Flying clubs and schools teach beginners to fly through video goggles, mostly in halls and in light wind. Their small craft hit walls at walking pace many times a session, and one broken corner often ends the craft's life. They need a 3D-printed first-person-view quadcopter with guards round its propellers, which a helper can repair at a table and fly again the same afternoon.

It must take the propellers, cameras and chargers that the clubs already keep. It is flown dry, at 0 to 35 °C. Control is by 2.4 GHz radio and video by 5.8 GHz.

The maker is a small firm with filament, resin and nylon-powder printers, a mill, a lathe, a sheet laser, a bending brake and an electronics bench. It buys mouldings, castings, circuit boards, springs and model-aircraft parts outside.

| Item | Target or limit |
|---|---|
| Volume | 100 a year |
| Propellers | 75 mm, two blades, 1.5 mm shaft between two M2 screws 5 mm apart |
| Camera | 19 mm wide, one M2 thread in each side |
| Camera tilt | Level to 30° up, set by hand, stays put |
| Supply | Two cells, 7.4 V; XT30 power plug, three-way JST-XH charging plug |
| Take-off mass | Under 250 g |
| Length and width, without aerials | 240 x 240 mm at most |
| Height | 75 mm at most |
| Full thrust | At least twice the weight; frame carries 1.5 N at each rotor |
| Hover on one pack | At least 4 minutes |
| Wall hit on a guard | 1.5 m/s without lasting damage |
| Guard change | Screwdriver only, no glue or solder |
| Pack change | By hand, no tools |
| Standing | Doesn't tip on a 20° slope |

**Design reasoning**

**What the limits ask for**

Coordinates: nose toward -y, left +x, z up from the ground, zero at the rotor centre.

- Thrust: 250 g weighs 2.45 N, so the rotors must give 4.9 N together, or 1.23 N each.
- Wall hit: ½ x 0.25 kg x (1.5 m/s)² = 0.28 J into one guard.
- Width: half of 240 mm, less a 37.5 mm blade, 3 mm of air and an 8.5 mm guard, puts a rotor at most 71 mm from the centre planes. I take 58 mm. Neighbouring discs are then 116 - 75 = 41 mm apart, which leaves the middle free for pack and boards.

**Where the rotors sit in height**

| Layout | Result |
|---|---|
| Flat frame, four motors on top | Low, but all struts lie in one shallow layer round the pack |
| Rear of the frame raised, four motors on top | Rear hubs reach 64 + 10.5 + 4.5 = 79 mm: over the limit |
| Rear raised, rear motors hanging | Chosen |

Front motors stand on pads at z = 30 and rear ones hang under pads at z = 53. The blades run at about z = 43 and 40, nearly one plane. The side struts lie at two levels about 27 mm apart, which makes a deep truss. Thrust presses the rear motors into their pads, so two screws hold each; it pulls the front ones off, so they have four. The price is that the rear blades hang below their guards.

At 1.5 N, a front arm carrying the load alone sees 1.5 N x 57 mm = 86 N mm at its root. A 14 x 7 mm oval has a modulus of about 67 mm³, so the stress is 1.3 MPa. At the rear, the tail arch is cut to about half its 8 x 8.5 mm oval by the bumper's seam; alone it would see 1.5 N x 71 mm / 28 mm³ = 4 MPa. Crashes, not thrust, size the frame.

**Guards that can be thrown away**

| Option | Verdict |
|---|---|
| Four closed rings, 90 mm across | About 1.13 m of ribbon that doesn't tie front to rear |
| Guards in one piece with the frame | A bent corner scraps the frame |
| Two crossing ribbons a side, with screwed corners | Chosen: about 0.98 m, and each ribbon links a front pad to a rear pad |

The ribbons are ovals of about 8 x 6 mm. Round the corners they run close to 3 mm outside the blade tips in plan. Long stepped joints part each corner from the frame. Front guards have three undercut keys and two screws; rear guards have two pegs and three screws. All are 1.7 x 5 mm tapping screws. A roll bar over the pack is also screwed on. The small nose and tail bumpers are pegged and bonded.

**Rotors**

Each propeller sits directly on a bought 1303 outrunner of 6,000 rpm/V, with two 1.5 x 4 x 2 mm bearings.

| | Need | Available |
|---|---|---|
| Hover torque | 2.6 A x 1.59 mN m/A = 4.1 mN m | 4.8 mN m for good (3 A) |
| Full throttle | 1.23 N a rotor | About 1.45 N at 6 A, 9.5 mN m (estimate) |

At the 250 g limit the hover current rises to about 2.8 A. That is too near 3 A for an estimate, so it has to be measured before release; if it comes out higher, the craft needs larger motors or less mass. Diagonal rotors turn the same way and neighbours opposite ways, so their torques cancel. The propeller hubs are sunk 1.5 mm on both faces, so one M2 x 5 screw fits upright and hanging rotors.

**Pack and its catch**

Hovering takes 2.6 A x 3.33 V = 8.7 W at each shaft, 35 W in all; with losses and electronics I allow 50 W, or 57 W at 250 g. A 720 mAh pack gives 7.4 x 0.72 x 80% = 4.3 Wh, or 4.5 minutes at 57 W. A 450 mAh pack would give 2.8 minutes.

Slung under the floor at the same ground clearance, the 18.5 mm case would lift the 64 mm rear pads to 82.5 mm. So the pack lies on top, its middle within 1 mm of the rotor centre. The case is laid down and pushed back 14 mm: hooks run under a flange, lugs run into two ears and a sprung latch rises in front. About 3.5 N frees it. A crash load of 130 N on the 45 g pack and case, nearly 300 g, should stress the latch to about 25 MPa; both figures are to be tested.

**Camera grip**

The camera turns between two cheeks on its side screws. An O-ring in each cheek, squeezed from 1.5 to 1.15 mm, presses with about 35 N. Friction is 2 x 35 N x 0.3 x 2.25 mm = 47 N mm, against under 1 N mm from the camera's weight. Lugs stop it at 0 and 35°.

**Standing**

Two feet under the front pads and one sprung skid at the tail make three points, which don't rock. The skid's sole lies at y = 66 to 72, behind the power plug at y = 59, so plugging in doesn't lift the nose.

**Materials and processes**

| Pieces | Material | Process and what it asks |
|---|---|---|
| Skeleton | PA12 | Powder print: no supports to dig out between struts; powder must get out |
| Fork, guards, feet, skid, plug's grip | PA12 | Powder print, laid so that layers run along the guards, legs, leaf and grip |
| Nose and tail bumpers | PETG | Filament print, supported |
| Board tray | PETG | Filament print, flat |
| Battery case | ASA | Filament print on end; slots and hooks slope |
| Transmitter cover | Aluminium 5052 | Laser-cut 1 mm sheet, anodised |
| Flight and power boards | FR4 | Bought bare, populated |

At 100 a year, a mould for the skeleton's crossing struts would need many slides; printing needs none.

**Boards and leads**

The flight board stands on silicone dampers under the pack. The power board hangs under the tail deck on three screws, which take the push of plugging in; the pull of the XT30 presses the board against the deck's bosses. Peak draw is 4 x 6 + 0.5 = 24.5 A, under the plug's 30 A peak and the 30 A fuse. Signal sockets have six, five, four and three ways, so no plug fits another's. Motor leads press into open clips under the struts and end in locking plugs. Nothing is soldered in the frame. The video transmitter gives its heat to the aluminium cover and stays at 25 mW until armed.

**Order of assembly and service**

1. Front guards from below, rear guards from behind, then the fork; screw them.
2. Bond the bumpers.
3. Receiver, tray, flight board, power board, video transmitter, camera.
4. Motors and their leads, then feet and skid.
5. Pack, its plug with the grip already bonded on, then propellers last.

For a guard change the propellers come off first. A foot comes off to free a front motor's screws.

**Check against the brief**

| Target | Verdict |
|---|---|
| 100 a year | Met: none of the pieces made in-house needs a mould; not costed |
| Propellers, camera, supply, plugs, radio bands | Met: 75 mm on two M2 screws 5 mm apart; 19 mm body in a 19.4 mm slot; 7.4 V, XT30 and three-way JST-XH; 2.4 and 5.8 GHz |
| Tilt to 30° | Met: 0 to 35°; grip to be tested |
| Under 250 g | To be tested: budget 210 g, pieces add up to about 230 g without the second bows |
| 240 x 240 mm | Met: about 213 wide, 216 long without the second bows, which may add at most 12 a side |
| 75 mm high | Met as drawn: 74 at the top of the plug's grip, which print and bond together may raise by 1 at most; about 67 elsewhere |
| Twice the weight | To be tested: about 5.8 N on a fresh pack, 2.4 times at 250 g, but perhaps only 4.5 to 4.8 N at 7.4 V, just under twice, which would need stronger motors or less mass |
| 1.5 N a rotor | Met: about 1.3 MPa in a front arm and 4 MPa in the tail arch, against some 45 MPa for printed PA12 |
| 4 minutes | To be tested: about 4.5 at 250 g |
| 1.5 m/s hit | Not shown: a full ribbon should take about 0.35 J against 0.28 J, but the half-width seams have to be worked out, then tested |
| Guard change | Met: two or three cross-head screws a guard, after the propeller's two; no glue |
| Pack change | Met: a finger frees the latch, and the case slides 14 mm and lifts out |
| 20° slope | Met: tips at about 42° |
| Dry, 0 to 35 °C | To be tested: transmitter heat in still air |

Trade-offs and open points:

- Nylon guards bend for good in hits above about 1.7 m/s, perhaps sooner at their seams. They are spares, not rubber.
- Rocked over a rear corner, a hanging blade meets the ground at about 27°, before the guard does at about 31°. That stays open until a second bow is there to touch first.
- With the camera tilted up, the lower rim of its barrel is about level with the nose bumpers. Before release they must reach further forward, so that a wall meets them first.
- The motor plugs are rated 6 A, which full throttle reaches. The speed controller must cap the current there, or the plugs must be larger.
- The bumpers are bonded, so changing one means cutting it off. To fly again the same afternoon, this needs an epoxy that sets in time, still to be chosen, or screws instead.
- Pulling the XT30 is the only hard cut-off. The radio's stop only turns the motor drivers off.

**Blades within a finger's reach**

Fingers can meet a rear blade below its guard and a front blade above its guard. Keeping them out is a need that the design misses. Before release, each corner guard needs a second bow level with its blades, far enough out that a wall hit doesn't push it into them. Its footing has to be worked out, since along its seams a guard has only about half its ribbon's width, and so has its strength in a hit of 0.28 J.

The XT30 stands between the rear discs, where a turning blade can cut the hand that pulls it. So a nylon grip is bonded round the pack's plug and rises to 74 mm, which leaves 10 mm to hold above the 64 mm rear pads, some 20 mm higher than the blades. It is 10.2 mm wide toward the blades, and so stiff that way, but only 2 mm thick. Its band ends above the plug's shoulder, so the chargers still fit. Each spare pack needs its own grip.

The band passes the blades' circle at 2.7 mm; this clearance is to be tested, and so is the power board's hold when the craft lands on the grip. With 31.5 mm free, 6.8 mm⁴ and 1,700 MPa, the grip folds at about 29 N if its tip can slide, but it can pass on up to about 235 N if the tip catches.

The second bows aren't in the model that follows, and they must fit within the 20 g left under 250 g.

design.py (build123d, millimetres) builds the pieces and their assembly, and ends with product, the parts list, where each made piece names the folder of its shop programs. Part 1 of 2:

FILE: design.py
"""Printed FPV quadcopter with 75 mm propellers: a nylon skeleton, impact guards, two upright and two hanging motors.

The nose points to -y and the craft's left side is +x. The zones of the frame share the frame's origin.
"""
import math
from collections import defaultdict
from functools import cache
from itertools import pairwise

from build123d import *


# ---------------------------------------------------------------- rotor layout and motor pads
ARM = 58  # each rotor axis lies this far from both centre planes
PAD_D = 16.4
FRONT_SEAT = 30  # the front motors stand on their pads
REAR_SEAT, REAR_PAD_TOP = 53, 64  # the rear motors hang under theirs
PAD_EDGE, LEAD_IN = 1.4, 0.3
MOTOR_PCD = 9  # standard face of 11xx to 14xx motors: 4 x M2 on a 9 mm circle
PAD_GRIP = 3  # plastic under a motor screw's head: the M2 x 5 fills the base's thread and ends 1.2 short of the coils
M2, M2_CLEAR, M2_WELL = 2, 2.4, 4.2
PAD_VENT_D = 2.2
TAPPING_D, TAPPING_PILOT, TAPPING_CLEAR, TAPPING_WELL, TAPPING_BOSS_D = 2.2, 1.7, 2.6, 4.7, 5.5
PLAY = 0.3  # a side, wherever a printed face meets a piece that must go in freely
CLIP_RELIEF_D, CLIP_RELIEF_DEPTH = 4.4, 1.5  # room for the motor's shaft end

# ---------------------------------------------------------------- struts
# A row is x, y, z, width, height of an oval section on the left side; the height lies toward "up".
# "start" and "end" blend a strut into (strut, span, side); other ends are closed and lie inside a pad or plate.
# An "across" strut runs on through its mirror image, and a "middle" one lies in the centre plane.
OUT, IN, AFT, FORE, TOP, LOW = (1, 0, 0), (-1, 0, 0), (0, 1, 0), (0, -1, 0), (0, 0, 1), (0, 0, -1)
BODY = {
    "rib": dict(up=(1, -0.15, 0), end=("upper", 8, LOW), rows=[  # cheek, hood, and on round the battery to the rear pad
        (12, -95, 26, 23, 6), (12.5, -96.5, 33, 30, 7), (13, -93, 41, 20, 6), (13, -88, 49, 9.5, 5.5), (11, -83, 56, 5, 6),
        (7.5, -77, 59.5, 5, 10), (7.5, -65.5, 60.5, 5.5, 10), (12.5, -56, 60, 5.5, 7), (16.5, -45, 58.5, 6, 4.5),
        (23, -29, 52, 7, 4), (29, -16.5, 46, 7.5, 4), (29.5, -2, 41.5, 7, 4), (28.5, 13, 38.5, 6, 4.5),
        (27, 24, 41.5, 6, 5), (32.5, 27.5, 49, 5.5, 5.5)]),
    "hood": dict(across=True, start=("rib", 5, IN), end=("rib", 5, IN), rows=[]),
    "chin": dict(across=True, start=("rib", 0, IN), end=("rib", 0, IN), rows=[(5, -96, 26, 19, 5)]),
    "upper": dict(start=("rib", 1, AFT), rows=[  # long strut from the cheek to the rear pad
        (17.5, -77, 44, 5.5, 6.5), (18.5, -71, 48.5, 5.5, 6), (20, -62, 52, 5.5, 6.5), (24, -46.5, 54.5, 5.5, 6.5),
        (29.5, -29, 57, 5, 5.5), (32.5, -12, 57.5, 4.5, 5.5), (37, 4, 58, 4.5, 5.5), (41.5, 20, 58.5, 4.5, 5.5),
        (47.5, 35, 58, 5, 5.5), (53, 47, 57.5, 5.5, 6.5), (55, 52, 58, 9, 9.5), (56.5, 56, 58, 9, 9.5)]),
    "web": dict(start=("rib", 8, OUT), end=("upper", 3, IN), rows=[]),
    "arm": dict(start=("rib", 0, OUT), rows=[  # from the nose to the front pad
        (22, -88, 30.5, 14, 7), (30, -81.5, 29, 16, 8), (39, -74, 26.5, 15, 7), (47, -68, 25.5, 13, 6.5),
        (52.5, -63, 25.5, 14, 8.5), (56.5, -59.5, 25.5, 11, 8.5)]),
    "arch": dict(across=True, rows=[  # links the rear pads and dips to the tail
        (57, 59, 58, 10, 9.5), (54, 63, 58, 11, 9.5), (51, 67, 57.5, 8.5, 7), (44.5, 74, 56, 10.5, 7), (33.5, 81.5, 54, 11, 7.5),
        (21.5, 88.5, 50, 11, 8), (13, 94, 45.5, 9.5, 8.5), (6, 98, 41.5, 8, 8.5)]),
    "stem": dict(middle=True, end=("arch", 7, FORE), rows=[
        (0, 32, 65.5, 9, 4.5), (0, 46, 62.5, 13, 4.5), (0, 59, 58, 7, 4), (0, 71, 54.5, 5, 4), (0, 83, 49.5, 5.5, 5)]),
    "fork": dict(up=OUT, start=("stem", 0, OUT), end=("rail", 2, TOP), rows=[
        (13.5, 21, 64.5, 4, 7.5), (17, 6.5, 61.5, 4.5, 7), (19, -5.5, 53.5, 5, 6.5), (21, -16, 43, 6.5, 6.5), (24, -24, 33, 7, 7)]),
    "keel": dict(end=("arch", 6, LOW), rows=[  # from the front pad to the tail
        (56.5, -55, 25.5, 5, 5), (53.5, -50, 26, 5, 5.5), (48, -38, 28, 5, 5.5), (42, -24, 29.5, 4.5, 5.5),
        (39, -16, 30, 4.5, 5.5), (33.5, 0, 30, 4.5, 5.5), (27.5, 23.5, 28.5, 4.5, 5.5), (23.5, 45, 28, 4.5, 5.5),
        (19.5, 62.5, 30, 4.5, 5.5), (14.5, 77, 32, 4.5, 5.5), (11.5, 87, 35, 5, 5.5)]),
    "rail": dict(start=("arm", 0, AFT), end=("keel", 7, LOW), rows=[  # edge of the floor
        (24, -69, 25.5, 4.5, 4.5), (25, -56, 25, 4.5, 5.5), (26, -42, 24.5, 5.5, 5), (26, -27, 22, 5.5, 5), (25, -15, 19, 5, 5),
        (24.5, 0, 18.5, 5, 5), (22, 16, 18.5, 5, 5), (19, 31, 19, 4.5, 4.5), (18.5, 42, 21.5, 4, 4)]),
    "post": dict(across=True, up=AFT, start=("rail", 1, IN), end=("rail", 1, IN), rows=[  # carries the battery's front, and its load in a crash
        (19.5, -44, 30.5, 4, 7), (15.5, -42, 35, 4, 6), (9.5, -40, 36.5, 4, 6), (4, -39, 35.5, 4, 7)]),
    "cradle": dict(across=True, start=("rib", 12, IN), end=("rib", 12, IN), rows=[  # carries its rear
        (20, 24, 38.5, 9, 4), (13, 27, 38.5, 9, 4), (5, 28, 38.5, 9, 4)]),
    "sill": dict(start=("rib", 0, AFT), rows=[
        (11, -73, 27, 4.5, 4.5), (9.5, -62, 24, 4.5, 4), (9.5, -48, 19.5, 4.5, 4), (10, -35, 18, 5, 4), (10, -24, 18, 5, 4)]),
    "brace": dict(start=("sill", 1, OUT), end=("rail", 0, IN), rows=[(15, -57, 22.5, 4, 3), (19, -60, 24, 4, 3)]),
    "tie": dict(start=("rail", 3, OUT), end=("keel", 2, IN), rows=[(32, -22, 23.5, 4, 3.5), (37.5, -27, 27, 4, 3.5)]),
}
RIBBONS = {
    "front": [  # from the front pad round the front corner and up to the rear pad
        (57.5, -58.5, 25.5, 9, 8), (56, -63, 26, 11, 8), (54.5, -67, 27, 8, 6), (53.5, -74, 28, 7.5, 6), (53.5, -84.5, 29.5, 7.5, 6),
        (54.5, -96.5, 31.5, 8, 6), (58.5, -104.5, 32.5, 8.5, 6), (68.5, -102.5, 32, 8.5, 5.5), (82, -96.5, 31.5, 8.5, 5.5),
        (94.5, -86, 31.5, 8.5, 5.5), (101.5, -69, 31, 8, 5.5), (103.5, -49, 32.5, 8, 6), (100.5, -29, 37, 8, 6),
        (91.5, -6.5, 42.5, 8, 6), (79.5, 19, 48, 7.5, 6), (68.5, 41.5, 53, 7.5, 6), (63.5, 49, 56, 7.5, 6.5), (61, 53, 57.5, 10.5, 9), (59, 56.5, 58, 10, 9)],
    "rear": [  # from the front pad under the other ribbon and round the rear corner
        (58.5, -57.5, 25.5, 9, 8), (61, -53.5, 25.5, 10.5, 8.5), (63.5, -50, 26.5, 7, 6), (68.5, -44, 28, 7.5, 6), (77.5, -29.5, 31.5, 8, 5.5),
        (86, -8.5, 37, 8, 5.5), (94.5, 15.5, 43.5, 8, 5.5), (102.5, 40, 50, 8.5, 5.5), (103, 62.5, 54.5, 8.5, 6.5),
        (96, 83.5, 56.5, 8.5, 6.5), (83.5, 97, 56.5, 8.5, 6.5), (70, 103.5, 56, 8.5, 6.5), (57.5, 103, 56.5, 8.5, 6.5),
        (53, 92, 56.5, 7.5, 6.5), (53, 77.5, 56.5, 6.5, 6), (55, 68, 57, 6.5, 6.5), (56.5, 63.5, 57.5, 10, 9), (57.5, 59.5, 58, 9, 9)],
}
CAGE = 0.535  # a control point's distance from the middle, as a share of the section's size

# ---------------------------------------------------------------- seams between the frame's polymers
# Here each zone is printed apart; the guards and the fork, which wear in crashes,
# are screwed on stepped scarfs so that they can be changed, the guards with pegs too, and the small bumpers are pegged and bonded
SEAM = 0.1  # the screws draw it shut; a loop gives 0.5 under a finger, which takes up the scatter of two prints
BOND_LINE = 0.3  # toughened epoxy, on faces that are sanded, degreased and flamed
FRONT_ROOT_SEAM = [(46, -77), (51.3, -77), (52, -84), (55, -91), (61, -94)]  # x, y
FRONT_SIDE_SEAM = [(90, -79), (98, -74.5), (101.7, -65), (103.2, -55), (103.2, -45), (101.5, -34), (98.8, -22), (94.3, -9)]  # x, y
FRONT_SIDE_STEP = (100, -9)
REAR_SIDE_SEAM = [(77, -15), (81.6, -15), (85.6, -3), (91, 6), (96, 17), (99.8, 28), (105, 29)]  # x, y
REAR_ROOT_SEAM = [(79, 61), (80, 58.2), (87, 55.2), (93, 55.2), (94, 51)]  # y, z
REAR_ROOT_SPAN = (46, 61)  # x
CHEEK_SEAM = [(-112, 26), (-106, 26.5), (-105.6, 31), (-104, 35.5), (-100.7, 41.5), (-95.5, 47.9), (-88.5, 53.1), (-90, 56)]  # y, z
CHEEK_SPAN = (7, 22)  # x
TAIL_SEAM = [(28, 95), (24, 89), (13, 95.2), (4, 98.4)]  # x, y
TAIL_SEAM_LOW = 33
STEM_SEAM = [(49, 56), (49.5, 61), (57.5, 58.6), (58, 64)]  # y, z
STEM_SPAN = (-9, 9)  # x
LEG_LEDGE, LEG_FLAT_TOP, LEG_FLAT_DEPTH = 32, 38, 3  # a low wall locates each leg; the leg's flat runs on above it, to pass the ribs
LEG_SEAM = [(-39, LEG_LEDGE), (-38, 26.2), (-31, 26.2), (-26, 28.2), (-23, 26.2), (-20, LEG_LEDGE)]  # y, z
LEG_SPAN = (17, 26.4)  # x
PEG_D, PEG_PLAY = 2.4, 0.15
PAIR_PLAY = 0.25  # a side, round pegs that slide in as a pair; at the bumpers the epoxy fills it
PEGS = {  # left side: the way that the zone comes off, the room ahead of its pegs, then each peg's tip and length
    "front": (LOW, 0, [((52.6, -81, 29.3), 2.3), ((101.4, -40, 35), 2.3), ((97.2, -20.3, 39.5), 2.3)]),  # undercut keys, whose tips set the height
    "rear": (AFT, PLAY, [((85.3, -8, 37.6), 5), ((53, 77.5, 56.9), 8)]),
    "cheek": (FORE, 0, [((12.5, -102.3, 31.5), 4.3), ((12.2, -96.2, 43), 4.3)]),  # these and the tail's set the bond line
    "tail": (AFT, 0, [((11, 92.7, 45), 5)]),
}
ZONE_SCREW_D, ZONE_HEAD, ZONE_PILOT, ZONE_CLEAR, ZONE_WELL = 1.7, (3.2, 1.4), 1.35, 2, 3.6
SHORT, SHALLOW, LONG = (5, 1.7), (5, 1.9), (10, 5.4)  # a screw's length, and the plastic between its head and the seam
ZONE_SCREWS = {  # left side: where the screw crosses the seam, the way to its head, and its size
    "front": [((54.5, -89.8, 31), (0.9, 0.7, 0.2), SHORT), ((98.6, -73, 31.6), (-0.9, 0.35, 0.25), SHORT)],
    "rear": [((92.8, 10, 42), (1, -0.7, -0.1), SHALLOW), ((98.4, 24, 45.9), (1, -0.35, -0.1), SHORT), ((53.3, 90, 55.2), LOW, SHORT)],
    "leg": [((24.7, -31.5, 26.2), (0.15, 0, -1), LONG)],
    "stem": [((0, 54, 59.65), (0, 0.3, 1), SHORT)],
}
STEM_BOSS = (4.4, 4)  # under the stem, round its screw

# ---------------------------------------------------------------- feet
FIN_ANGLE = 45  # the fins lie in line with the arms
FOOT_TOP, FOOT_RIM = 14.5, 0.8
FRONT_PAD_ROWS = [(FOOT_TOP, -14, 10.5, 14), (16, -14, 9.5, 14.4), (18, -10.5, 8.2, 15), (20.5, -7.9, 7.7, 15.2), (23, -7.7, 7.7, 15.4),
                  (26.5, -8, 8, 16), (FRONT_SEAT, -8.4, 8.4, 16.8)]  # z, from, to, thickness
FOOT_ROWS = [(0, 5, 12, 4), (3.5, 2, 13.5, 5.5), (7, -1.5, 14, 7.5), (10.5, -6.5, 12.5, 10.5), (FOOT_TOP - FOOT_RIM, -14, 10.5, 14)]
FOOT_PEG_D, FOOT_PEG_LENGTH = 3.7, 4  # clock the foot in two of the screw wells
FOOT_SCREW_Z = 11.5  # one screw holds the foot, which comes off to free the motor's screws
# The third landing point is a sprung leaf, which gives before the keels do. Its sole lies behind the XT30, so plugging in doesn't tip the craft.
SKID_W, SKID_T, SKID_TIP_T, SKID_Y, SKID_TOP = 9, 4.2, 2.4, 88, 29.5
SKID_SOLE, SKID_KNEE = (66, 72), (85, 9.5)  # from and to; y and z of the middle of its bend
SKID_SOCKET = [(6.5, 23), (8, 27), (13, 33), (11, 35.5), (7, 31)]  # x, z of the left half
SKID_WALL, SKID_SCREW_Z = 2.1, 26.5

# ---------------------------------------------------------------- floor, board stack, receiver
FLOOR_Z, PLATE = 17, 2
FLOOR = [(9.5, -45), (10.5, -28), (15, -20), (24.5, -13), (24, 0), (21.5, 16), (20, 24)]
FLOOR_VENT_D = 24  # lets air and the USB lead reach the board
BOARD_PITCH, BOARD_TURN = 25.5, 45  # standard whoop face: 25.5 mm square, set on its point
BOARD_SIZE, BOARD_T, BOARD_CORNER, BOARD_HOLE_D = 33, 1.6, 3.75, 3.2
SIGNAL_SOCKET_R = 13.2  # one socket in the middle of each edge
SIGNAL_LEADS = {"harness": (0, 6), "transmitter": (90, 5), "receiver": (180, 4), "camera": (270, 3)}  # edge, ways: no plug fits another's socket
SH_SOCKET, SH_PLUG = (2, 2.9, 4.25), (0.8, 1.7, 5)  # standard JST-SH pair, upright: width beyond its ways, depth, height
SH_PITCH, SH_MATED, SH_KEY = 1, 6.3, 0.2
TRAY = [(14, -21), (20.7, -14), (20.7, 3), (17, 16), (4, 21)]  # left half
TRAY_T = 1.5
GROMMET_D, GROMMET_H, GROMMET_BORE = 5, 6, 2
GROMMET_STEM_D, GROMMET_BARB = 3.2, (4.4, 2)  # pulled through tray and floor
RECEIVER, RECEIVER_Y = (10.5, 19, 3), -34.5
AERIAL_D, AERIAL_LENGTH, AERIAL_Y, AERIAL_Z = 2.2, 46, -45, 15.2  # receiver dipole under the floor
AERIAL_EYE_D, AERIAL_EYE_LENGTH, AERIAL_EYE_Y = 4.6, 12, -37
# A clip's place, its axis and the side that its slit faces; left side. The leads are pressed in one by one.
TIE_CLIPS = [((39, -31, 24.8), (-0.7, 0.7, -0.15), (-0.7, -0.7, 0)), ((33.3, -27.6, 23.1), (-0.65, 0.45, -0.55), (-0.5, -0.8, 0))]
FLOOR_CLIP = ((16, 14, 15.6), (-0.45, 1, 0), LOW)
ARCH_CLIPS = [((42, 75.7, 50.6), (-0.8, 0.55, -0.15), LOW), ((21.5, 88.5, 43.9), (-0.75, 0.45, -0.45), LOW)]
CAMERA_CLIP, CAMERA_CLIP_SLIT = ((0, -39, 31.1), AFT, LOW), 0.6  # for signal leads
LEAD_D, SIGNAL_D, CLIP_OUTSIDE, CLIP_BORE, CLIP_LENGTH, CLIP_SLIT = 1, 0.8, 4.8, 2.3, 3, 0.8
BOND_PLAY = 0.2  # a side, round the antennas

# ---------------------------------------------------------------- camera: standard 19 mm micro body on two M2 side screws
CAMERA_AT, CAMERA_TILT, CAMERA_MOST = (0, -95.5, 37), 20, 35
CAMERA_W, CAMERA_FRONT, CAMERA_BACK = 19, 2.5, 4.5
CAMERA_BOARD_T, CAMERA_SEAM = 0.8, 0.3  # its sensor board is its back
LENS_D, LENS_FRONT, LENS_RING_D, LENS_RING_FROM, LENS_RING_TO, GLASS_D = 14, 12.5, 15, 5.5, 7, 7.5
CAMERA_SLOT, CAMERA_SWING, CHIN_LIP = 19.4, 11, 10.2
CHIN_DRAIN = (3.2, 11, 4)  # a slot beside each cheek, under the camera
CAMERA_SCREW_SEAT, CAMERA_SCREW_WELL = 13, 4.8
FRICTION_BORE, FRICTION_CORD, FRICTION_GAP = 3, 1.5, 1.15  # an O-ring in each cheek presses on the camera with 35 N: 47 N mm keep the tilt
FRICTION_SEAT_D = 6.4
CAMERA_STOP = (3.8, 2, 4)  # lugs on each cheek, behind the camera's upper and lower corners

# ---------------------------------------------------------------- battery, case and its catch
CASE_W, CASE_H, CASE_WALL, CASE_BEVEL, CASE_EDGE = 20.5, 18.5, 1.2, 1.6, 0.5
CASE_FRONT, CASE_LENGTH, CASE_Z = -37, 66, 42
SLOT_W, SLOT_H, SLOT_PITCH, SLOT_FIRST, SLOTS = 8, 10.5, 10.5, 3, 4  # slanted 45 degrees
BRACE_W, BRACE_WINDOW = 2, (15, 13)
BATTERY = (17, 72, 14)  # 2S 720 mAh long pack; the case leaves it 1.1 across and 2.1 above for its tolerance and swelling
ROOF_FOAM, ROOF_FOAM_Y = (10, 40, 3), 20  # squeezed 30%, it holds the pack in its case
END_FOAM, END_FOAM_GAP = (13, 4, 7), 2.9  # squeezed 28%, it presses pack and case against the latch
# The case is laid on saddle and bed and pushed back: hooks run under the saddle's flange and lugs into the ears. Turned round, it won't go home.
CASE_SLIDE, FUNNEL, FUNNEL_LENGTH = 14, 1.2, 3.5  # each mouth is this much wider all round
CASE_TAIL = (13, 7)  # rests on the bed before the lugs reach the ears
LUG, LUG_Y = 1.6, (53, 63.5)
HOOK_T, HOOK_BACK = 1.25, 10
SADDLE_W, FLANGE_T, FLANGE_Y = 14.6, 2.1, (-39, -25)
SADDLE = [(-42, 32.5), (-42, 38), (-26, 38), (-26, 41.4), (-16.5, 41.4), (-16.5, 37.5), (-33, 32.5)]  # y, z
# The latch is cranked under the case's tooth, so that a crash pulls along its tongue and draws the barb in: 130 N give 25 MPa.
TOOTH = (9, 4, 2.3)
LATCH_W, LATCH_T, LATCH_ROOT, LATCH_TIP, LATCH_SLIT = 10, 1.8, -19.5, -46, 0.6
CRANK_Y, CRANK_T = (-28.5, -31.5), 3.2
BARB_CATCH, BARB_LAND, BARB_RAMP = 1.2, 1.5, 3.5  # 3.5 N at the tip free it
LATCH_STROKE = 1.6  # at the barb, until it lands on its stop
CRADLE = [(10.5, 38), (21, 38), (21, 40.5), (13, 49.5), (10.5, 49.5)]  # x, z of an ear
EAR_Y, BED_LOW = (18, 31), 39
LIP_W, LIP_T, LIP_LOW, LIP_TOP = 14, 3, 38, 50.5  # the lip shuts the pack in its case

# ---------------------------------------------------------------- tail: deck, plugs, video transmitter, antenna
DECK_Z = 28
DECK = [(3, 44), (8, 49.5), (22, 47), (19.5, 62), (15, 76), (9.5, 80), (9.5, 86)]  # left half
PLUG_X, PLUG_Y, SOCKET_Z = 11.5, 59, 23  # the XT30 stands on the left of the power board
XT30_W, XT30_T, XT30_WALL, XT30_PITCH, XT30_HOLE_D, XT30_PIN = 10.2, 5.2, 0.7, 5, 1.8, (1.6, 3)  # standard XT30 pair, the male half for a board
XT30_MALE_H, XT30_FEMALE_H, XT30_NOSE = 8.5, 11, 5
XT30_GRIP, XT30_GRIP_Z = (8, 0.3, 7), 1  # a finger's hollow in each broad face
PULL_TOP, PULL_T, PULL_LIP = 74, 2, 1  # the grip on the battery's plug keeps the fingers above the rear pads
PULL_BAND = (2, 5, 1)  # its band: height above the plug's shoulder, length, wall
XH_PLUG, XH_FLANGE, XH_PITCH = (8.2, 4.1, 7.5), (9.8, 5.7, 0.8), 2.5  # standard JST-XH plug, three ways, for the charger
BALANCE_AT, BALANCE_LEAN = (-3, 49, 51), 25  # on its short lead it stays 3 clear of the nearest blade
PLUG_GRIP = 0.04  # a plug's locking ribs, drawn as a plain fit
POWER_SIZE, POWER_Y, POWER_TONGUE = (32, 41), 61.5, (12, 6)  # the tongue carries the harness socket
POWER_SCREWS = [(11.5, 3.4), (-11.5, 3.4), (0, -14)]
CHANNEL_X, MOTOR_SOCKET_IN, HARNESS_Y = 9.25, 4.7, -23  # one motor's channel in each corner of the power board
LOCK_PITCH, LOCK_SOCKET, LOCK_PLUG, LOCK_PROUD = 2, (10, 7.6, 2), (8, 8, 1.4), 3  # standard Pico-Lock 2.0 pair, three ways, lying
LOCK_MOUTH = 4.15  # from the middle of its lands
TRANSMITTER, TRANSMITTER_Y, TRANSMITTER_CAN = (12.5, 18, 4), 72, (11, 12.5)  # hangs under the cover in a window of the deck
UFL_AT, UFL = (3.8, 6.8), (2.5, 2.5)  # standard U.FL pair on the transmitter's board, mated
COVER = [(5.5, 50), (5.5, 66), (14, 66), (10.5, 79.5), (7, 79.5), (7, 76), (0.5, 76),
         (-2, 86.5), (-7.3, 86.5), (-9.5, 81), (-15.5, 64), (-15.5, 50)]
COVER_T, COVER_CORNER, COVER_SCREWS, COVER_REST = 1, 1, [(-9, 53), (-5, 83.8)], (10, 70)
ANTENNA_AT, ANTENNA_LEAN, ANTENNA_RISE = (4.5, 93, 35), 12.5, 7
ANTENNA = [(0, 3), (9, 3), (9, 1.3), (28, 1.3), (29, 3.2), (49, 3.6), (50, 4.4), (53, 4.4), (54, 2.8), (70, 2.8)]  # along, diameter
ANTENNA_BOSS_D, ANTENNA_BOSS_LENGTH, ANTENNA_WEB = 6, 7, (4, 5.5, 3)  # hangs under the arch

# ---------------------------------------------------------------- 1303 motor, 9 teeth and 12 magnets; heights from its mounting face
BELL_D, BELL_WALL, BELL_RIM, BELL_SHOULDER, BELL_CROWN_D, MOTOR_H = 16.4, 0.3, 3.3, 8.1, 10.4, 10.5
BELL_WINDOWS, BELL_WINDOW, BELL_HUB_D = 6, (2.8, 5.4), 2.6
PROP_PCD, PROP_THREAD, PROP_BOSS_D, PROP_SCREW_TURN = 5, 2, 8, 17  # standard T-mount face: 1.5 mm shaft between two M2 threads 5 mm apart
BASE_T, BASE_HUB_D, BASE_LOBE_D, TUBE_D, TUBE_TOP = 2, 6.6, 3.8, 5.2, 7.8
STATOR_D, STATOR_Z, STATOR_H, TEETH, TOOTH_W, TOOTH_TIP, SLOT_MOUTH, YOKE_D = 13, 4.2, 3, 9, 1.3, 0.6, 1, 6.6
COIL_BUILD, COIL_FROM, COIL_TO = 0.55, 3.45, 5.65
MAGNETS, MAGNET_GAP, MAGNET_T, MAGNET_Z, MAGNET_H, AIR_GAP = 12, 0.7, 0.85, 3.6, 4.2, 0.15
SHAFT_D, SHAFT_TOP, GROOVE_D, CLIP_D, CLIP_T = 1.5, 13.3, 1.2, 3, 0.3
BEARING_D, BEARING_H, BEARING_SPLIT, BEARING_Z = 4, 2, 2.6, (0.8, 5.8)  # 681X, 1.5 x 4 x 2, drawn without its balls and shields

# ---------------------------------------------------------------- propeller, 75 mm with 46 mm pitch
PROP_PITCH, HUB_H, HUB_LOW_D, HUB_TOP_D, HUB_BORE = 46, 4.5, 8.4, 10.6, 1.52
HUB_WELL_D, HUB_WELL, HUB_HOLE_D = 4.2, 1.5, 2.1  # the heads lie equally deep in either face, so one M2 x 5 fits all four rotors
BLADE = [(3, 4.5, 1.6), (7, 7.5, 1.2), (12, 11, 1), (17, 12, 0.9), (23, 10.8, 0.8), (29, 8.4, 0.7), (34, 5.8, 0.6), (37.4, 3, 0.5)]  # radius, chord, thickness
BLADE_STEEPEST, BLADE_Z, BLADE_CAMBER = 24, 2.2, 0.8
# Diagonal rotors turn the same way and neighbours opposite ways, so that their torques cancel in a hover.
ROTORS = {"front left": (1, -1, 25), "front right": (-1, -1, 16), "rear left": (1, 1, 50), "rear right": (-1, 1, -40)}  # side, end, blade angle

MOUNT_R = BOARD_PITCH / math.sqrt(2)
MOUNTS = [(MOUNT_R, 0), (0, MOUNT_R), (-MOUNT_R, 0), (0, -MOUNT_R)]
GROMMET_Z = FLOOR_Z + PLATE + TRAY_T
BOARD_Z = GROMMET_Z + (GROMMET_H - BOARD_T) / 2
BATTERY_Y = CASE_FRONT + CASE_WALL
BATTERY_BACK = BATTERY_Y + BATTERY[1]
LIP_Y = BATTERY_BACK + END_FOAM_GAP
TOOTH_LOW = CASE_Z - TOOTH[2]
LATCH_LOW = CASE_Z - LATCH_SLIT - LATCH_T
CRANK_TOP = TOOTH_LOW - PLAY
CRANK_LOW = CRANK_TOP - CRANK_T
DECK_TOP = DECK_Z + PLATE
COVER_Z = DECK_Z + TRANSMITTER[2]
SKID_SOCKET_BACK = SKID_Y + SKID_T / 2 + SKID_WALL
XT30_HOLES = {"plus": (PLUG_X - XT30_PITCH / 2, PLUG_Y - POWER_Y), "minus": (PLUG_X + XT30_PITCH / 2, PLUG_Y - POWER_Y)}
CHANNELS = {name: ((side * CHANNEL_X, end * POWER_SIZE[1] / 2), 90 + 90 * end) for name, (side, end, _) in ROTORS.items()}  # middle of its edge, turn
POWER_BOARD = [(POWER_TONGUE[0] / 2, -POWER_SIZE[1] / 2 - POWER_TONGUE[1]), (POWER_TONGUE[0] / 2, -POWER_SIZE[1] / 2),
               (POWER_SIZE[0] / 2, -POWER_SIZE[1] / 2), (POWER_SIZE[0] / 2, POWER_SIZE[1] / 2)]  # left half
POWER_CORNER = 1
ON_FLOOR = (Align.CENTER, Align.CENTER, Align.MIN)
HANGING = (Align.CENTER, Align.CENTER, Align.MAX)
BOARD_PLACE = Location((0, 0, BOARD_Z), BOARD_TURN)
POWER_PLACE = Location((0, POWER_Y, SOCKET_Z - BOARD_T))
CAMERA_PLACE = Location(CAMERA_AT) * Rotation(-CAMERA_TILT, 0, 0)
TRANSMITTER_PLACE = Location((0, TRANSMITTER_Y, DECK_Z))
BALANCE_PLACE = Location(BALANCE_AT) * Rotation(90 - BALANCE_LEAN, 0, 0)
SIGNAL_PLACES = {name: BOARD_PLACE * Rotation(0, 0, edge) * Location((SIGNAL_SOCKET_R, 0, BOARD_T), -90) for name, (edge, _) in SIGNAL_LEADS.items()}
HARNESS_PLACE = POWER_PLACE * Location((0, HARNESS_Y, BOARD_T), 180)
MOTOR_PLACES = {name: POWER_PLACE * Location((*edge, 0), turn) * Pos(0, MOTOR_SOCKET_IN - LOCK_MOUTH) for name, (edge, turn) in CHANNELS.items()}
ANTENNA_PLACE = Location(ANTENNA_AT) * Rotation(0, 0, -ANTENNA_LEAN) * Rotation(ANTENNA_RISE - 90, 0, 0)


# ================================================================ the flowing skin of the frame
def sections(rows, up):
    """Four control points round each row, square to the strut's path."""
    centres = [Vector(row[:3]) for row in rows]
    runs = [(b - a).normalized() for a, b in pairwise(centres)]
    for centre, row, before, after in zip(centres, rows, runs[:1] + runs, runs + runs[-1:]):
        along = (before + after).normalized()
        high = (up - along * along.dot(up)).normalized()
        wide = along.cross(high)
        yield [centre + (wide * a * row[3] + high * b * row[4]) * CAGE for a, b in ((1, 1), (-1, 1), (-1, -1), (1, -1))]


def walls(a, b):
    """The four panels between two sections."""
    return [(a[k - 1], a[k], b[k], b[k - 1]) for k in range(4)]


def cage(struts, sides):
    """Control points and panels of the struts. A branch grows out of one panel of its parent, so that every fork blends."""
    points, rings, panels = [], {}, []
    flip = lambda v, side: (v[0] * (side or 1), *v[1:])
    middle = lambda corners: sum((points[k] for k in corners), Vector()) / len(corners)
    for name, strut in struts.items():
        for side in (0,) if strut.get("across") or strut.get("middle") else sides:
            rows = [flip(row, side) for row in strut["rows"]]
            rows += [flip(row, -1) for row in reversed(rows)] if strut.get("across") else []
            rings[name, side] = []
            for section in sections(rows, Vector(flip(strut.get("up", TOP), side))):
                rings[name, side].append(list(range(len(points), len(points) + 4)))
                points += section
            panels += [panel for a, b in pairwise(rings[name, side]) for panel in walls(a, b)]

    def opening(parent, span, way, side):
        own = rings.get((parent, side)) or rings[parent, 0]
        span = len(own) - 2 - span if side < 0 and struts[parent].get("across") else span
        centre = middle(own[span] + own[span + 1])
        panel = max(walls(own[span], own[span + 1]), key=lambda p: (middle(p) - centre).normalized().dot(Vector(flip(way, side))))
        panels.remove(panel)
        return list(panel)

    def blend(a, b):
        turns = [way[k:] + way[:k] for way in (b, b[::-1]) for k in range(4)]
        panels.extend(walls(a, min(turns, key=lambda c: sum((points[p] - points[q]).length ** 2 for p, q in zip(a, c)))))

    for (name, side), own in rings.items():
        strut = struts[name]
        hands = (1, -1) if strut.get("across") else (side, side)
        first, last = (opening(*strut[end], hand) if end in strut else None for end, hand in zip(("start", "end"), hands))
        if not own:
            blend(first, last)
        for ring, mouth in zip(own[:1] + own[-1:], (first, last)):
            blend(ring, mouth) if mouth else panels.append(tuple(ring))
    return points, panels


def skin(struts, sides=(1, -1)):
    """The smooth solid that the cage controls: one bicubic face for each panel."""
    points, panels = cage(struts, sides)
    meeting, inner, near = defaultdict(int), {}, defaultdict(list)
    for corner in (corner for panel in panels for corner in panel):
        meeting[corner] += 1
    for panel in panels:
        for k in range(4):
            corner, a, far, b = (panel[(k + step) % 4] for step in range(4))
            pole = (points[corner] * meeting[corner] + (points[a] + points[b]) * 2 + points[far]) / (meeting[corner] + 5)
            inner[panel, corner] = pole
            for key in (corner, (corner, a), (corner, b)):
                near[key].append(pole)
    rim = {key: sum(poles, Vector()) / len(poles) for key, poles in near.items()}
    faces = []
    for panel in panels:
        a, b, c, d = panel
        faces.append(Face.make_bezier_surface([
            [rim[a], rim[a, b], rim[b, a], rim[b]],
            [rim[a, d], inner[panel, a], inner[panel, b], rim[b, c]],
            [rim[d, a], inner[panel, d], inner[panel, c], rim[c, b]],
            [rim[d], rim[d, c], rim[c, d], rim[c]]]))
    return Solid(Shell(faces))


def both_halves(half):
    """A closed outline from its left half."""
    return half + [(-x, y) for x, y in reversed(half)]


def outline(plane, corners, radius=0):
    with BuildSketch(plane) as sketch:
        with BuildLine():
            Polyline(corners, close=True)
        make_face()
        if radius:
            fillet(sketch.vertices(), radius)
    return sketch.sketch


def prism(plane, corners, start, end, radius=0):
    """An outline drawn out along its plane's normal."""
    with BuildPart() as part:
        extrude(outline(plane.offset(start), corners, radius), amount=end - start, dir=plane.z_dir)
    return part.part


def turned(profile):
    """A solid of revolution about z, from its (radius, z) corners."""
    with BuildPart() as part:
        revolve(outline(Plane.XZ, profile), axis=Axis.Z)
    return part.part


def seam(plane, line, start, end, width=SEAM):
    """The gap along a polyline."""
    runs = [(Vector(b) - Vector(a)).normalized() for a, b in pairwise(line)]
    normals = [(a + b).normalized().cross(Vector(TOP)) * (width / (a + b).length) for a, b in zip(runs[:1] + runs, runs + runs[-1:])]
    left, right = ([(x + n.X * way, y + n.Y * way) for (x, y), n in zip(line, normals)] for way in (1, -1))
    return prism(plane, left + right[::-1], start, end)


def other_side(part):
    return part.mirror(Plane.YZ)


def fin(rows, at, angle):
    """A loft through level ovals; rows are z, from, to, thickness."""
    with BuildPart() as part:
        for z, start, end, thickness in rows:
            with BuildSketch(Plane(Location((*at, z), angle))):
                with Locations(((start + end) / 2, 0)):
                    Ellipse((end - start) / 2, thickness / 2)
        loft()
    return part.part


def funnelled(section, start, end):
    """A slide along y that runs out at its front; section(flare) gives the left half of its outline."""
    with BuildPart() as slide:
        loft([outline(Plane.XZ.offset(-y), both_halves(section(flare))) for y, flare in ((start, FUNNEL), (start + FUNNEL_LENGTH, 0), (end, 0))], ruled=True)
    return slide.part


def flipped(vector, side):
    return Vector(vector[0] * side, *vector[1:])


def pegs(zone, sides=(1,)):
    way, _, rows = PEGS[zone]
    radius = PEG_D / 2
    peg = lambda length: turned([(0, 0), (radius - LEAD_IN, 0), (radius, LEAD_IN), (radius, length), (0, length)])
    return [peg(length).moved(Location(Plane(flipped(tip, side), z_dir=way))) for side in sides for tip, length in rows]


def peg_sockets(zone):
    way, room, rows = PEGS[zone]
    play = PEG_PLAY if zone == "front" else PAIR_PLAY
    return [Solid.make_cylinder(PEG_D / 2 + play, length + 2 * PEG_D, Plane(flipped(tip, side), z_dir=way).offset(-room)) for side in (1, -1) for tip, length in rows]


def screw_seats(zone, sides=(1,)):
    """Where the head of each of a zone's screws bears."""
    return [Location(Plane(flipped(at, side), z_dir=flipped(way, side)).offset(grip)) for side in sides for at, way, (_, grip) in ZONE_SCREWS[zone]]


def screw_holes(zone, sides=(1,)):
    """Well, clearance hole and pilot, through both pieces at a seam."""
    well, clear, pilot = ZONE_WELL / 2, ZONE_CLEAR / 2, ZONE_PILOT / 2
    hole = lambda length, grip: turned([(0, ZONE_WELL), (well, ZONE_WELL), (well, 0), (clear, 0), (clear, -grip - SEAM), (pilot, -grip - SEAM - LEAD_IN),
                                        (pilot, -length - 0.5), (0, -length - 0.5)])
    return [hole(*row[2]).moved(seat) for row, seat in zip(ZONE_SCREWS[zone] * len(sides), screw_seats(zone, sides))]


def camera_room():
    """The slot between the cheeks, in which the camera swings; the chin ends just ahead of it."""
    _, y, z = CAMERA_AT
    lip = z - LENS_D / 2
    with BuildPart() as room:
        with BuildSketch(Plane.YZ):
            with Locations((y, z)):
                Circle(CAMERA_SWING)
                with Locations((-CAMERA_SWING, lip - z)):
                    Rectangle(2 * CAMERA_SWING, 2 * CAMERA_SWING + 3, align=(Align.CENTER, Align.MIN))
                with Locations((-CHIN_LIP, 0)):
                    Rectangle(CAMERA_SWING, 3 * CAMERA_SWING, align=(Align.MAX, Align.CENTER))
        extrude(amount=CAMERA_SLOT / 2, both=True)
        with Locations((0, y, z - CAMERA_SWING)), GridLocations(CAMERA_SLOT - CHIN_DRAIN[0], 0, 2, 1):
            Box(*CHIN_DRAIN)
    return room.part


@cache
def body_zones():
    """Hood, struts and arches, parted at the seams; largest first: skeleton, fork, then the bumpers."""
    flat, (toe, _), (heel, _) = LEG_SPAN[1] - SEAM, LEG_SEAM[0], LEG_SEAM[-1]
    above = [(toe, LEG_LEDGE), (heel, LEG_LEDGE), (heel, LEG_FLAT_TOP), (toe, LEG_FLAT_TOP)]
    leg_wall = prism(Plane.YZ, LEG_SEAM, flat, LEG_SPAN[1]) + prism(Plane.YZ, above, flat, flat + LEG_FLAT_DEPTH)
    seams = [seam(Plane.YZ, CHEEK_SEAM, *CHEEK_SPAN, BOND_LINE), seam(Plane.YZ, LEG_SEAM, *LEG_SPAN) + leg_wall]
    with BuildPart() as body:
        add(skin(BODY))
        add(camera_room(), mode=Mode.SUBTRACT)
        add(seams + [other_side(s) for s in seams], mode=Mode.SUBTRACT)
        add([seam(Plane.YZ, STEM_SEAM, *STEM_SPAN), seam(Plane.XY, both_halves(TAIL_SEAM), TAIL_SEAM_LOW, REAR_PAD_TOP, BOND_LINE)], mode=Mode.SUBTRACT)
    return body.solids().sort_by(SortBy.VOLUME, reverse=True)


@cache
def ribbon_zones(end):
    """A left ribbon, parted at its seams into the guard and the two nylon ends."""
    with BuildPart() as ribbon:
        add(skin({end: dict(rows=RIBBONS[end])}, sides=(1,)))
        if end == "front":
            seams = [seam(Plane.XY, line, 0, REAR_PAD_TOP) for line in (FRONT_ROOT_SEAM, FRONT_SIDE_SEAM + [FRONT_SIDE_STEP])]
        else:
            seams = [seam(Plane.XY, REAR_SIDE_SEAM, 0, REAR_PAD_TOP), seam(Plane.YZ, REAR_ROOT_SEAM, *REAR_ROOT_SPAN)]
        add(seams, mode=Mode.SUBTRACT)
    guard, *ends = sorted(ribbon.solids(), key=lambda zone: -abs(zone.center().Y) - zone.volume / 100)
    return guard, ends


def zone_at(x, y):
    """The zone of the body whose middle lies nearest to a place in plan."""
    return min(body_zones()[1:], key=lambda zone: math.dist((x, y), tuple(zone.center())[:2]))


# ================================================================ printed pieces
def pad(at, low, high):
    with BuildPart() as boss:
        with Locations((*at, low)):
            Cylinder(PAD_D / 2, high - low, align=ON_FLOOR)
        fillet(boss.edges().filter_by(GeomType.CIRCLE), PAD_EDGE)
    return boss.part


def led_in(d, start, depth):
    """A bore from z = -start down through the face at z = -depth, where it has a lead-in."""
    return turned([(0, -start), (d / 2, -start), (d / 2, LEAD_IN - depth), (d / 2 + 2 * LEAD_IN, -LEAD_IN - depth), (0, -LEAD_IN - depth)])


def motor_holes(seat, wells, middle, depth):
    """Holes of a pad; seat is the motor's place, whose z points away from the pad. Only the holes with wells take screws."""
    bore, well = led_in(M2_CLEAR, 0, depth), led_in(M2_WELL, PAD_GRIP, depth)
    with BuildPart() as holes:
        add(led_in(middle, 0, depth))
        with PolarLocations(MOTOR_PCD / 2, 4):
            add(bore)
        with PolarLocations(MOTOR_PCD / 2, wells):
            add(well)
        Cylinder(CLIP_RELIEF_D / 2, CLIP_RELIEF_DEPTH, align=HANGING)
        Cylinder(PAD_D / 2, MOTOR_H, align=ON_FLOOR)
    return holes.part.moved(seat)


def motor_seat(side, end):
    return Location((side * ARM, -ARM, FRONT_SEAT)) if end < 0 else Location((side * ARM, ARM, REAR_SEAT), (180, 0, 0))


def standing(x, y, z, width, length, height, radius=0):
    """A block on its underside's middle, with rounded upright edges."""
    with BuildPart() as block:
        with BuildSketch(Plane((x, y, z), x_dir=OUT)):
            RectangleRounded(width, length, radius) if radius else Rectangle(width, length)
        extrude(amount=height)
    return block.part


def between(width, y, z, radius=0):
    """A block across the centre plane, from y[0] to y[1] and from z[0] to z[1]."""
    return standing(0, sum(y) / 2, z[0], width, y[1] - y[0], z[1] - z[0], radius)


def latch():
    """Sprung tongue in the saddle: its barb rises in front of the case's tooth, and a finger on its tip lets the case go."""
    top, crest, heel = LATCH_LOW + LATCH_T, TOOTH_LOW + BARB_CATCH, CASE_FRONT - BARB_LAND
    side = [(LATCH_ROOT + 1, LATCH_LOW), (LATCH_ROOT + 1, top), (CRANK_Y[1] + 1, top), (CRANK_Y[1], CRANK_TOP), (CASE_FRONT, CRANK_TOP), (CASE_FRONT, crest),
            (heel, crest), (heel - BARB_RAMP, CRANK_TOP), (LATCH_TIP, CRANK_TOP), (LATCH_TIP, CRANK_TOP - LATCH_T), (CASE_FRONT, CRANK_LOW),
            (CRANK_Y[1], CRANK_LOW), (CRANK_Y[0], LATCH_LOW)]
    return prism(Plane.YZ, side, -LATCH_W / 2, LATCH_W / 2)


def latch_room():
    """Open below the tongue; the floor under the crank stops it before it is overbent."""
    stop, low, top = CRANK_LOW - LATCH_STROKE, SADDLE[0][1] - 1, CASE_Z + 1
    side = [(LATCH_ROOT, top), (LATCH_ROOT, low), (CRANK_Y[1], low), (CRANK_Y[1], stop), (LATCH_TIP - 1, stop), (LATCH_TIP - 1, top)]
    return prism(Plane.YZ, side, -LATCH_W / 2 - LATCH_SLIT, LATCH_W / 2 + LATCH_SLIT)


def saddle_rail(flare):
    web, flange, low = SADDLE_W / 2 - flare, CASE_W / 2 - HOOK_T - PLAY - flare, CASE_Z - FLANGE_T + flare
    return [(web, SADDLE[1][1] - 1), (web, low), (flange, low), (flange, CASE_Z)]


def case_room(flare):
    wall, lug, low, high = CASE_W / 2 + PLAY + flare, CASE_W / 2 + LUG + PLAY + flare, CASE_Z - flare, CASE_Z + LUG + PLAY + flare
    return [(lug, low), (lug, high), (wall, high), (wall, CASE_Z + CASE_H)]


def lead_clip(at, axis, slit, width=CLIP_SLIT):
    """Two fingers round three leads."""
    along = Vector(axis).normalized()
    with BuildPart() as clip:
        with BuildSketch(Plane(at, x_dir=Vector(slit) - along * along.dot(Vector(slit)), z_dir=along)):
            Circle(CLIP_OUTSIDE / 2)
            Circle(CLIP_BORE / 2, mode=Mode.SUBTRACT)
            Rectangle(CLIP_OUTSIDE, width, align=(Align.MIN, Align.CENTER), mode=Mode.SUBTRACT)
        extrude(amount=CLIP_LENGTH / 2, both=True)
    return clip.part


def window(x, y, width, length):
    """An opening through the deck."""
    return standing(x, y, DECK_Z - 1, width, length, PLATE + 1.1, 0.5)


def side_members():
    """What the left side adds to the body: both ribbons' nylon ends, pads, lead clips, camera stops and the battery's ear."""
    front, rear = (ARM, -ARM), (ARM, ARM)
    with BuildPart() as side:
        add(ribbon_zones("front")[1] + ribbon_zones("rear")[1])
        add([fin(FRONT_PAD_ROWS, front, FIN_ANGLE), pad(rear, REAR_SEAT, REAR_PAD_TOP)])
        add([lead_clip(*clip) for clip in (*TIE_CLIPS, FLOOR_CLIP, *ARCH_CLIPS)])
        for tilt, way in ((0, -1), (CAMERA_MOST, 1)):
            with Locations(Location(CAMERA_AT) * Rotation(-tilt, 0, 0) * Pos(CAMERA_SLOT / 2, CAMERA_BACK, way * (CAMERA_W / 2 - CAMERA_STOP[2]))):
                Box(*CAMERA_STOP, align=(Align.CENTER, Align.MIN, Align.CENTER))
        add(prism(Plane.XZ, CRADLE, -EAR_Y[1], -EAR_Y[0], 0.8))
    return side.part


def mounts():
    """Floor, battery seats, tail deck and the skid's socket, before their holes."""
    with BuildPart() as parts:
        add([prism(Plane.XY, both_halves(FLOOR), FLOOR_Z, FLOOR_Z + PLATE, 3), lead_clip(*CAMERA_CLIP, CAMERA_CLIP_SLIT)])
        with Locations(Location((0, AERIAL_EYE_Y, AERIAL_Z), (90, 0, 0))):
            Cylinder(AERIAL_EYE_D / 2, AERIAL_EYE_LENGTH)
        add([prism(Plane.YZ, SADDLE, -SADDLE_W / 2, SADDLE_W / 2), funnelled(saddle_rail, *FLANGE_Y)])
        add(between(2 * CRADLE[0][0] + 2, EAR_Y, (BED_LOW, CASE_Z)))
        add(between(LIP_W, (EAR_Y[1] - 3, LIP_Y + LIP_T), (LIP_LOW, CASE_Z), 1))
        add(between(LIP_W, (LIP_Y, LIP_Y + LIP_T), (CASE_Z - 1, LIP_TOP), 1))
        add(prism(Plane.XY, both_halves(DECK), DECK_Z, DECK_TOP, 2))
        add(prism(Plane.XZ, both_halves(SKID_SOCKET), -SKID_SOCKET_BACK, SKID_SOCKET_BACK - 2 * SKID_Y, 1))
        with Locations(*[(x, POWER_Y + y, SOCKET_Z) for x, y in POWER_SCREWS]):
            Cylinder(TAPPING_BOSS_D / 2, DECK_TOP - SOCKET_Z, align=ON_FLOOR)
        with Locations(*[(x, y, DECK_Z) for x, y in (*COVER_SCREWS, COVER_REST)]):
            Cylinder(TAPPING_BOSS_D / 2, COVER_Z - DECK_Z, align=ON_FLOOR)
        with Locations(screw_seats("stem")[0] * Pos(0, 0, -SHORT[1] - 1)):
            Cylinder(STEM_BOSS[0] / 2, STEM_BOSS[1], align=HANGING)
        with Locations(ANTENNA_PLACE * Pos(0, 0, 1)):
            Cylinder(ANTENNA_BOSS_D / 2, ANTENNA_BOSS_LENGTH, align=ON_FLOOR)
            Box(*ANTENNA_WEB, align=(Align.CENTER, Align.MAX, Align.MIN))
    return parts.part


def seats_and_holes():
    """All that is cut out of the skeleton, as separate tools."""
    roomy = lambda size: [length + 2 * PLAY for length in size[:2]]
    tray_room = [(x + PLAY, y + math.copysign(PLAY, y)) for x, y in TRAY]
    tools = [motor_holes(motor_seat(side, -1), 4, TAPPING_PILOT, FRONT_SEAT - FOOT_TOP) for side in (1, -1)]
    tools += [motor_holes(motor_seat(side, 1), 2, PAD_VENT_D, REAR_PAD_TOP - REAR_SEAT) for side in (1, -1)]
    tools += [prism(Plane.XY, both_halves(tray_room), FLOOR_Z + PLATE, BOARD_Z + GROMMET_H), latch_room(), funnelled(case_room, EAR_Y[0], EAR_Y[1] + 1),
              window(0, TRANSMITTER_Y, *roomy(TRANSMITTER)), *[window(side * PLUG_X, PLUG_Y, *roomy((XT30_W, XT30_T))) for side in (1, -1)],
              standing(0, SKID_Y, SKID_SOCKET[0][1] - 1, SKID_W + 2 * PEG_PLAY, SKID_T + 2 * PEG_PLAY, SKID_TOP - SKID_SOCKET[0][1] + 1)]
    tools += [led_in(TAPPING_PILOT, 0, DECK_TOP - SOCKET_Z).moved(Pos(x, POWER_Y + y, DECK_TOP)) for x, y in POWER_SCREWS]
    tools += [led_in(TAPPING_PILOT, 0, COVER_Z - SKID_SOCKET[0][1] - 2).moved(Location((x, y, SKID_SOCKET[0][1] + 2), (180, 0, 0))) for x, y in COVER_SCREWS]
    tools += [socket for zone in PEGS for socket in peg_sockets(zone)]
    tools += [hole for zone in ("front", "rear", "leg") for hole in screw_holes(zone, (1, -1))] + screw_holes("stem")
    with BuildPart() as holes:
        with Locations((0, 0, FLOOR_Z + PLATE / 2)):
            Cylinder(FLOOR_VENT_D / 2, 2 * PLATE)
            with Locations(*MOUNTS):
                Cylinder(GROMMET_STEM_D / 2, 2 * PLATE)
        with Locations(*[(x, y, FLOOR_Z) for x, y in MOUNTS]):
            Cylinder(GROMMET_D / 2, 2 * PLATE, align=HANGING)
        with Locations(Location((0, SKID_Y, SKID_SCREW_Z), (90, 0, 0))):
            Cylinder(TAPPING_CLEAR / 2, 2 * (SKID_SOCKET_BACK - SKID_Y))
        with Locations(Location((0, AERIAL_Y, AERIAL_Z), (90, 0, 0))):
            Cylinder(AERIAL_D / 2 + BOND_PLAY, AERIAL_LENGTH)
        with Locations(ANTENNA_PLACE):
            Cylinder(ANTENNA[0][1] / 2 + BOND_PLAY, 2 * ANTENNA_BOSS_LENGTH, align=ON_FLOOR)
        for side in (1, -1):
            with Locations(Location(CAMERA_AT, (0, 90 * side, 0))):
                Cylinder(FRICTION_SEAT_D / 2, CAMERA_W / 2 + FRICTION_GAP, align=ON_FLOOR)
                with Locations((0, 0, CAMERA_SCREW_SEAT)):
                    Cylinder(M2_CLEAR / 2, CAMERA_SCREW_SEAT, align=HANGING)
                    Cylinder(CAMERA_SCREW_WELL / 2, CAMERA_W, align=ON_FLOOR)
    return tools + holes.solids()

@cache
def make_skeleton():
    """Hood, struts, pads and floor in one nylon print."""
    left = side_members()
    with BuildPart() as frame:
        add(body_zones()[0])
        add([left, other_side(left)])
        add(mounts())
        add(seats_and_holes(), mode=Mode.SUBTRACT)
        add(latch())
    return frame.part


def make_fork():
    """Roll bar over the battery."""
    with BuildPart() as fork:
        add(zone_at(0, 0))
        add(screw_holes("leg", (1, -1)) + screw_holes("stem"), mode=Mode.SUBTRACT)
    return fork.part


@cache
def make_front_guard_left():
    with BuildPart() as guard:
        add([ribbon_zones("front")[0], *pegs("front")])
        add(screw_holes("front"), mode=Mode.SUBTRACT)
    return guard.part


def make_front_guard_right():
    return other_side(make_front_guard_left())


@cache
def make_rear_guard_left():
    """Its tongue is notched where it passes under the front ribbon."""
    over = [(x, y, z, width + 4 * SEAM, height + 4 * SEAM) for x, y, z, width, height in RIBBONS["front"]]
    with BuildPart() as guard:
        add([ribbon_zones("rear")[0], *pegs("rear")])
        add(screw_holes("rear"), mode=Mode.SUBTRACT)
        add(skin({"front": dict(rows=over)}, sides=(1,)), mode=Mode.SUBTRACT)
    return guard.part


def make_rear_guard_right():
    return other_side(make_rear_guard_left())


def make_cheek_bumper_left():
    with BuildPart() as bumper:
        add([zone_at(CAMERA_W / 2, CAMERA_AT[1]), *pegs("cheek")])
    return bumper.part


def make_cheek_bumper_right():
    return other_side(make_cheek_bumper_left())


def make_tail_bumper():
    with BuildPart() as bumper:
        add([zone_at(0, TAIL_SEAM[-1][1]), *pegs("tail", (1, -1))])
        with Locations(Plane((ANTENNA_PLACE * Pos(0, 0, ANTENNA_BOSS_LENGTH)).position, z_dir=AFT)):  # notch round the antenna's boss
            Cylinder(ANTENNA_BOSS_D / 2 + 2 * PLAY, 2 * ANTENNA_BOSS_LENGTH, mode=Mode.SUBTRACT)
    return bumper.part


def make_foot():
    """Swept fin under a front pad; its two pegs stand in opposite screw wells."""
    with BuildPart() as foot:
        add(fin(FOOT_ROWS, (0, 0), 0))
        extrude(foot.faces().sort_by(Axis.Z)[-1], amount=FOOT_RIM, dir=TOP)
        with Locations((0, 0, FOOT_TOP)), PolarLocations(MOTOR_PCD / 2, 2, FIN_ANGLE):
            Cylinder(FOOT_PEG_D / 2, FOOT_PEG_LENGTH, align=ON_FLOOR)
        chamfer(foot.edges().group_by(Axis.Z)[-1], 0.5)
        with Locations((0, 0, FOOT_SCREW_Z)):
            Cylinder(TAPPING_WELL / 2, FOOT_TOP, align=HANGING, mode=Mode.SUBTRACT)
            Cylinder(TAPPING_CLEAR / 2, FOOT_TOP, mode=Mode.SUBTRACT)
    return foot.part


def make_tail_skid():
    """Curved leaf that thins toward its sole; a cross screw holds its root in the socket"""
    back, front, mouth = SKID_Y + SKID_T / 2, SKID_Y - SKID_T / 2, SKID_SOCKET[0][1]
    toe, heel = SKID_SOLE
    inner_knee = Vector(SKID_KNEE) + Vector((SKID_T + SKID_TIP_T) / 2, 0).rotate(Axis.Z, 145)
    with BuildPart() as skid:
        with BuildSketch(Plane.YZ):
            with BuildLine():
                Polyline((front, mouth), (front, SKID_TOP), (back, SKID_TOP), (back, mouth))
                ThreePointArc((back, mouth), SKID_KNEE, (heel, 0))
                Line((heel, 0), (toe, 0))
                RadiusArc((toe, 0), (toe, SKID_TIP_T), SKID_TIP_T / 2)
                Line((toe, SKID_TIP_T), (heel - 1, SKID_TIP_T))
                ThreePointArc((heel - 1, SKID_TIP_T), inner_knee, (front, mouth))
            make_face()
        extrude(amount=SKID_W / 2, both=True)
        chamfer(skid.edges().group_by(Axis.Z)[-1], 0.5)
        with Locations(Location((0, SKID_Y, SKID_SCREW_Z), (90, 0, 0))):
            Cylinder(TAPPING_PILOT / 2, 2 * SKID_T, mode=Mode.SUBTRACT)
    return skid.part


def make_board_tray():
    """Lifts the board clear of the floor."""
    with BuildPart() as tray:
        extrude(outline(Plane.XY, both_halves(TRAY), 2), amount=TRAY_T, dir=TOP)
        Cylinder(FLOOR_VENT_D / 2 + 2, 3 * TRAY_T, mode=Mode.SUBTRACT)
        with Locations(*MOUNTS):
            Cylinder(GROMMET_STEM_D / 2, 3 * TRAY_T, mode=Mode.SUBTRACT)
    return tray.part


def case_hook():
    """The left one; its front slopes, so that it prints without supports."""
    outer, leg, toe, sole = CASE_W / 2, CASE_W / 2 - HOOK_T, SADDLE_W / 2 + PLAY, -FLANGE_T - PLAY - HOOK_T
    with BuildPart() as hook:
        add(prism(Plane.XZ, [(toe, sole), (outer, sole), (outer, 1), (leg, 1), (leg, sole + HOOK_T), (toe, sole + HOOK_T)], -HOOK_BACK, -1))
        chamfer(hook.edges().group_by(Axis.Y)[-1], 0.4)
        add(prism(Plane.YZ, [(1, 0), (1 - sole, sole), (1, sole)], 0, CASE_W), mode=Mode.SUBTRACT)
    return hook.part


def make_battery_case():
    """Sleeve with a braced front and slanted vents; the origin is the middle of its lower front edge."""
    middle, side = CASE_H / 2, CASE_W / 2
    wide, high = BRACE_WINDOW
    section = lambda inset: both_halves([(side - inset, inset), (side - inset, CASE_H - CASE_BEVEL - inset / 2), (side - CASE_BEVEL - inset / 2, CASE_H - inset)])
    lug = [(side - 1, LUG_Y[0] - 1), (side + LUG, LUG_Y[0] + LUG), (side + LUG, LUG_Y[1] - 1), (side + LUG - 1, LUG_Y[1]), (side - 1, LUG_Y[1])]
    tail_w, tail = CASE_TAIL[0] / 2, CASE_LENGTH + CASE_TAIL[1]
    with BuildPart() as case:
        extrude(outline(Plane.XZ, section(0), CASE_EDGE), amount=CASE_LENGTH, dir=AFT)
        chamfer(case.edges().group_by(Axis.Y)[0], 0.4)
        extrude(outline(Plane.XZ.offset(-CASE_WALL), section(CASE_WALL)), amount=CASE_LENGTH, dir=AFT, mode=Mode.SUBTRACT)
        mouth = case.faces().sort_by(Axis.Y)[-1].inner_wires()[0].edges()
        chamfer(mouth.filter_by_position(Axis.Z, middle / 2, CASE_H), 0.5)
        with BuildSketch(Plane.XZ) as windows:
            with Locations((0, middle)):
                Rectangle(wide, high)
                for way in (1, -1):
                    Rectangle(2 * wide, BRACE_W, rotation=way * math.degrees(math.atan2(high, wide)), mode=Mode.SUBTRACT)
            fillet(windows.vertices(), 0.5)
        extrude(amount=-CASE_WALL, mode=Mode.SUBTRACT)
        for k in range(SLOTS):
            y, low, top = SLOT_FIRST + k * SLOT_PITCH, middle - SLOT_H / 2, middle + SLOT_H / 2
            add(prism(Plane.YZ, [(y, low), (y + SLOT_W, low), (y + SLOT_W + SLOT_H, top), (y + SLOT_H, top)], -CASE_W, CASE_W, 0.5), mode=Mode.SUBTRACT)
        slides = [case_hook(), prism(Plane.XY, lug, 0, LUG)]
        add(slides + [other_side(slide) for slide in slides])
        add(prism(Plane.XY, both_halves([(tail_w, CASE_LENGTH - 1), (tail_w, tail - 3), (tail_w - 2, tail)]), 0, CASE_WALL))
        add(between(TOOTH[0], (0, TOOTH[1]), (-TOOTH[2], 1)))
    return case.part
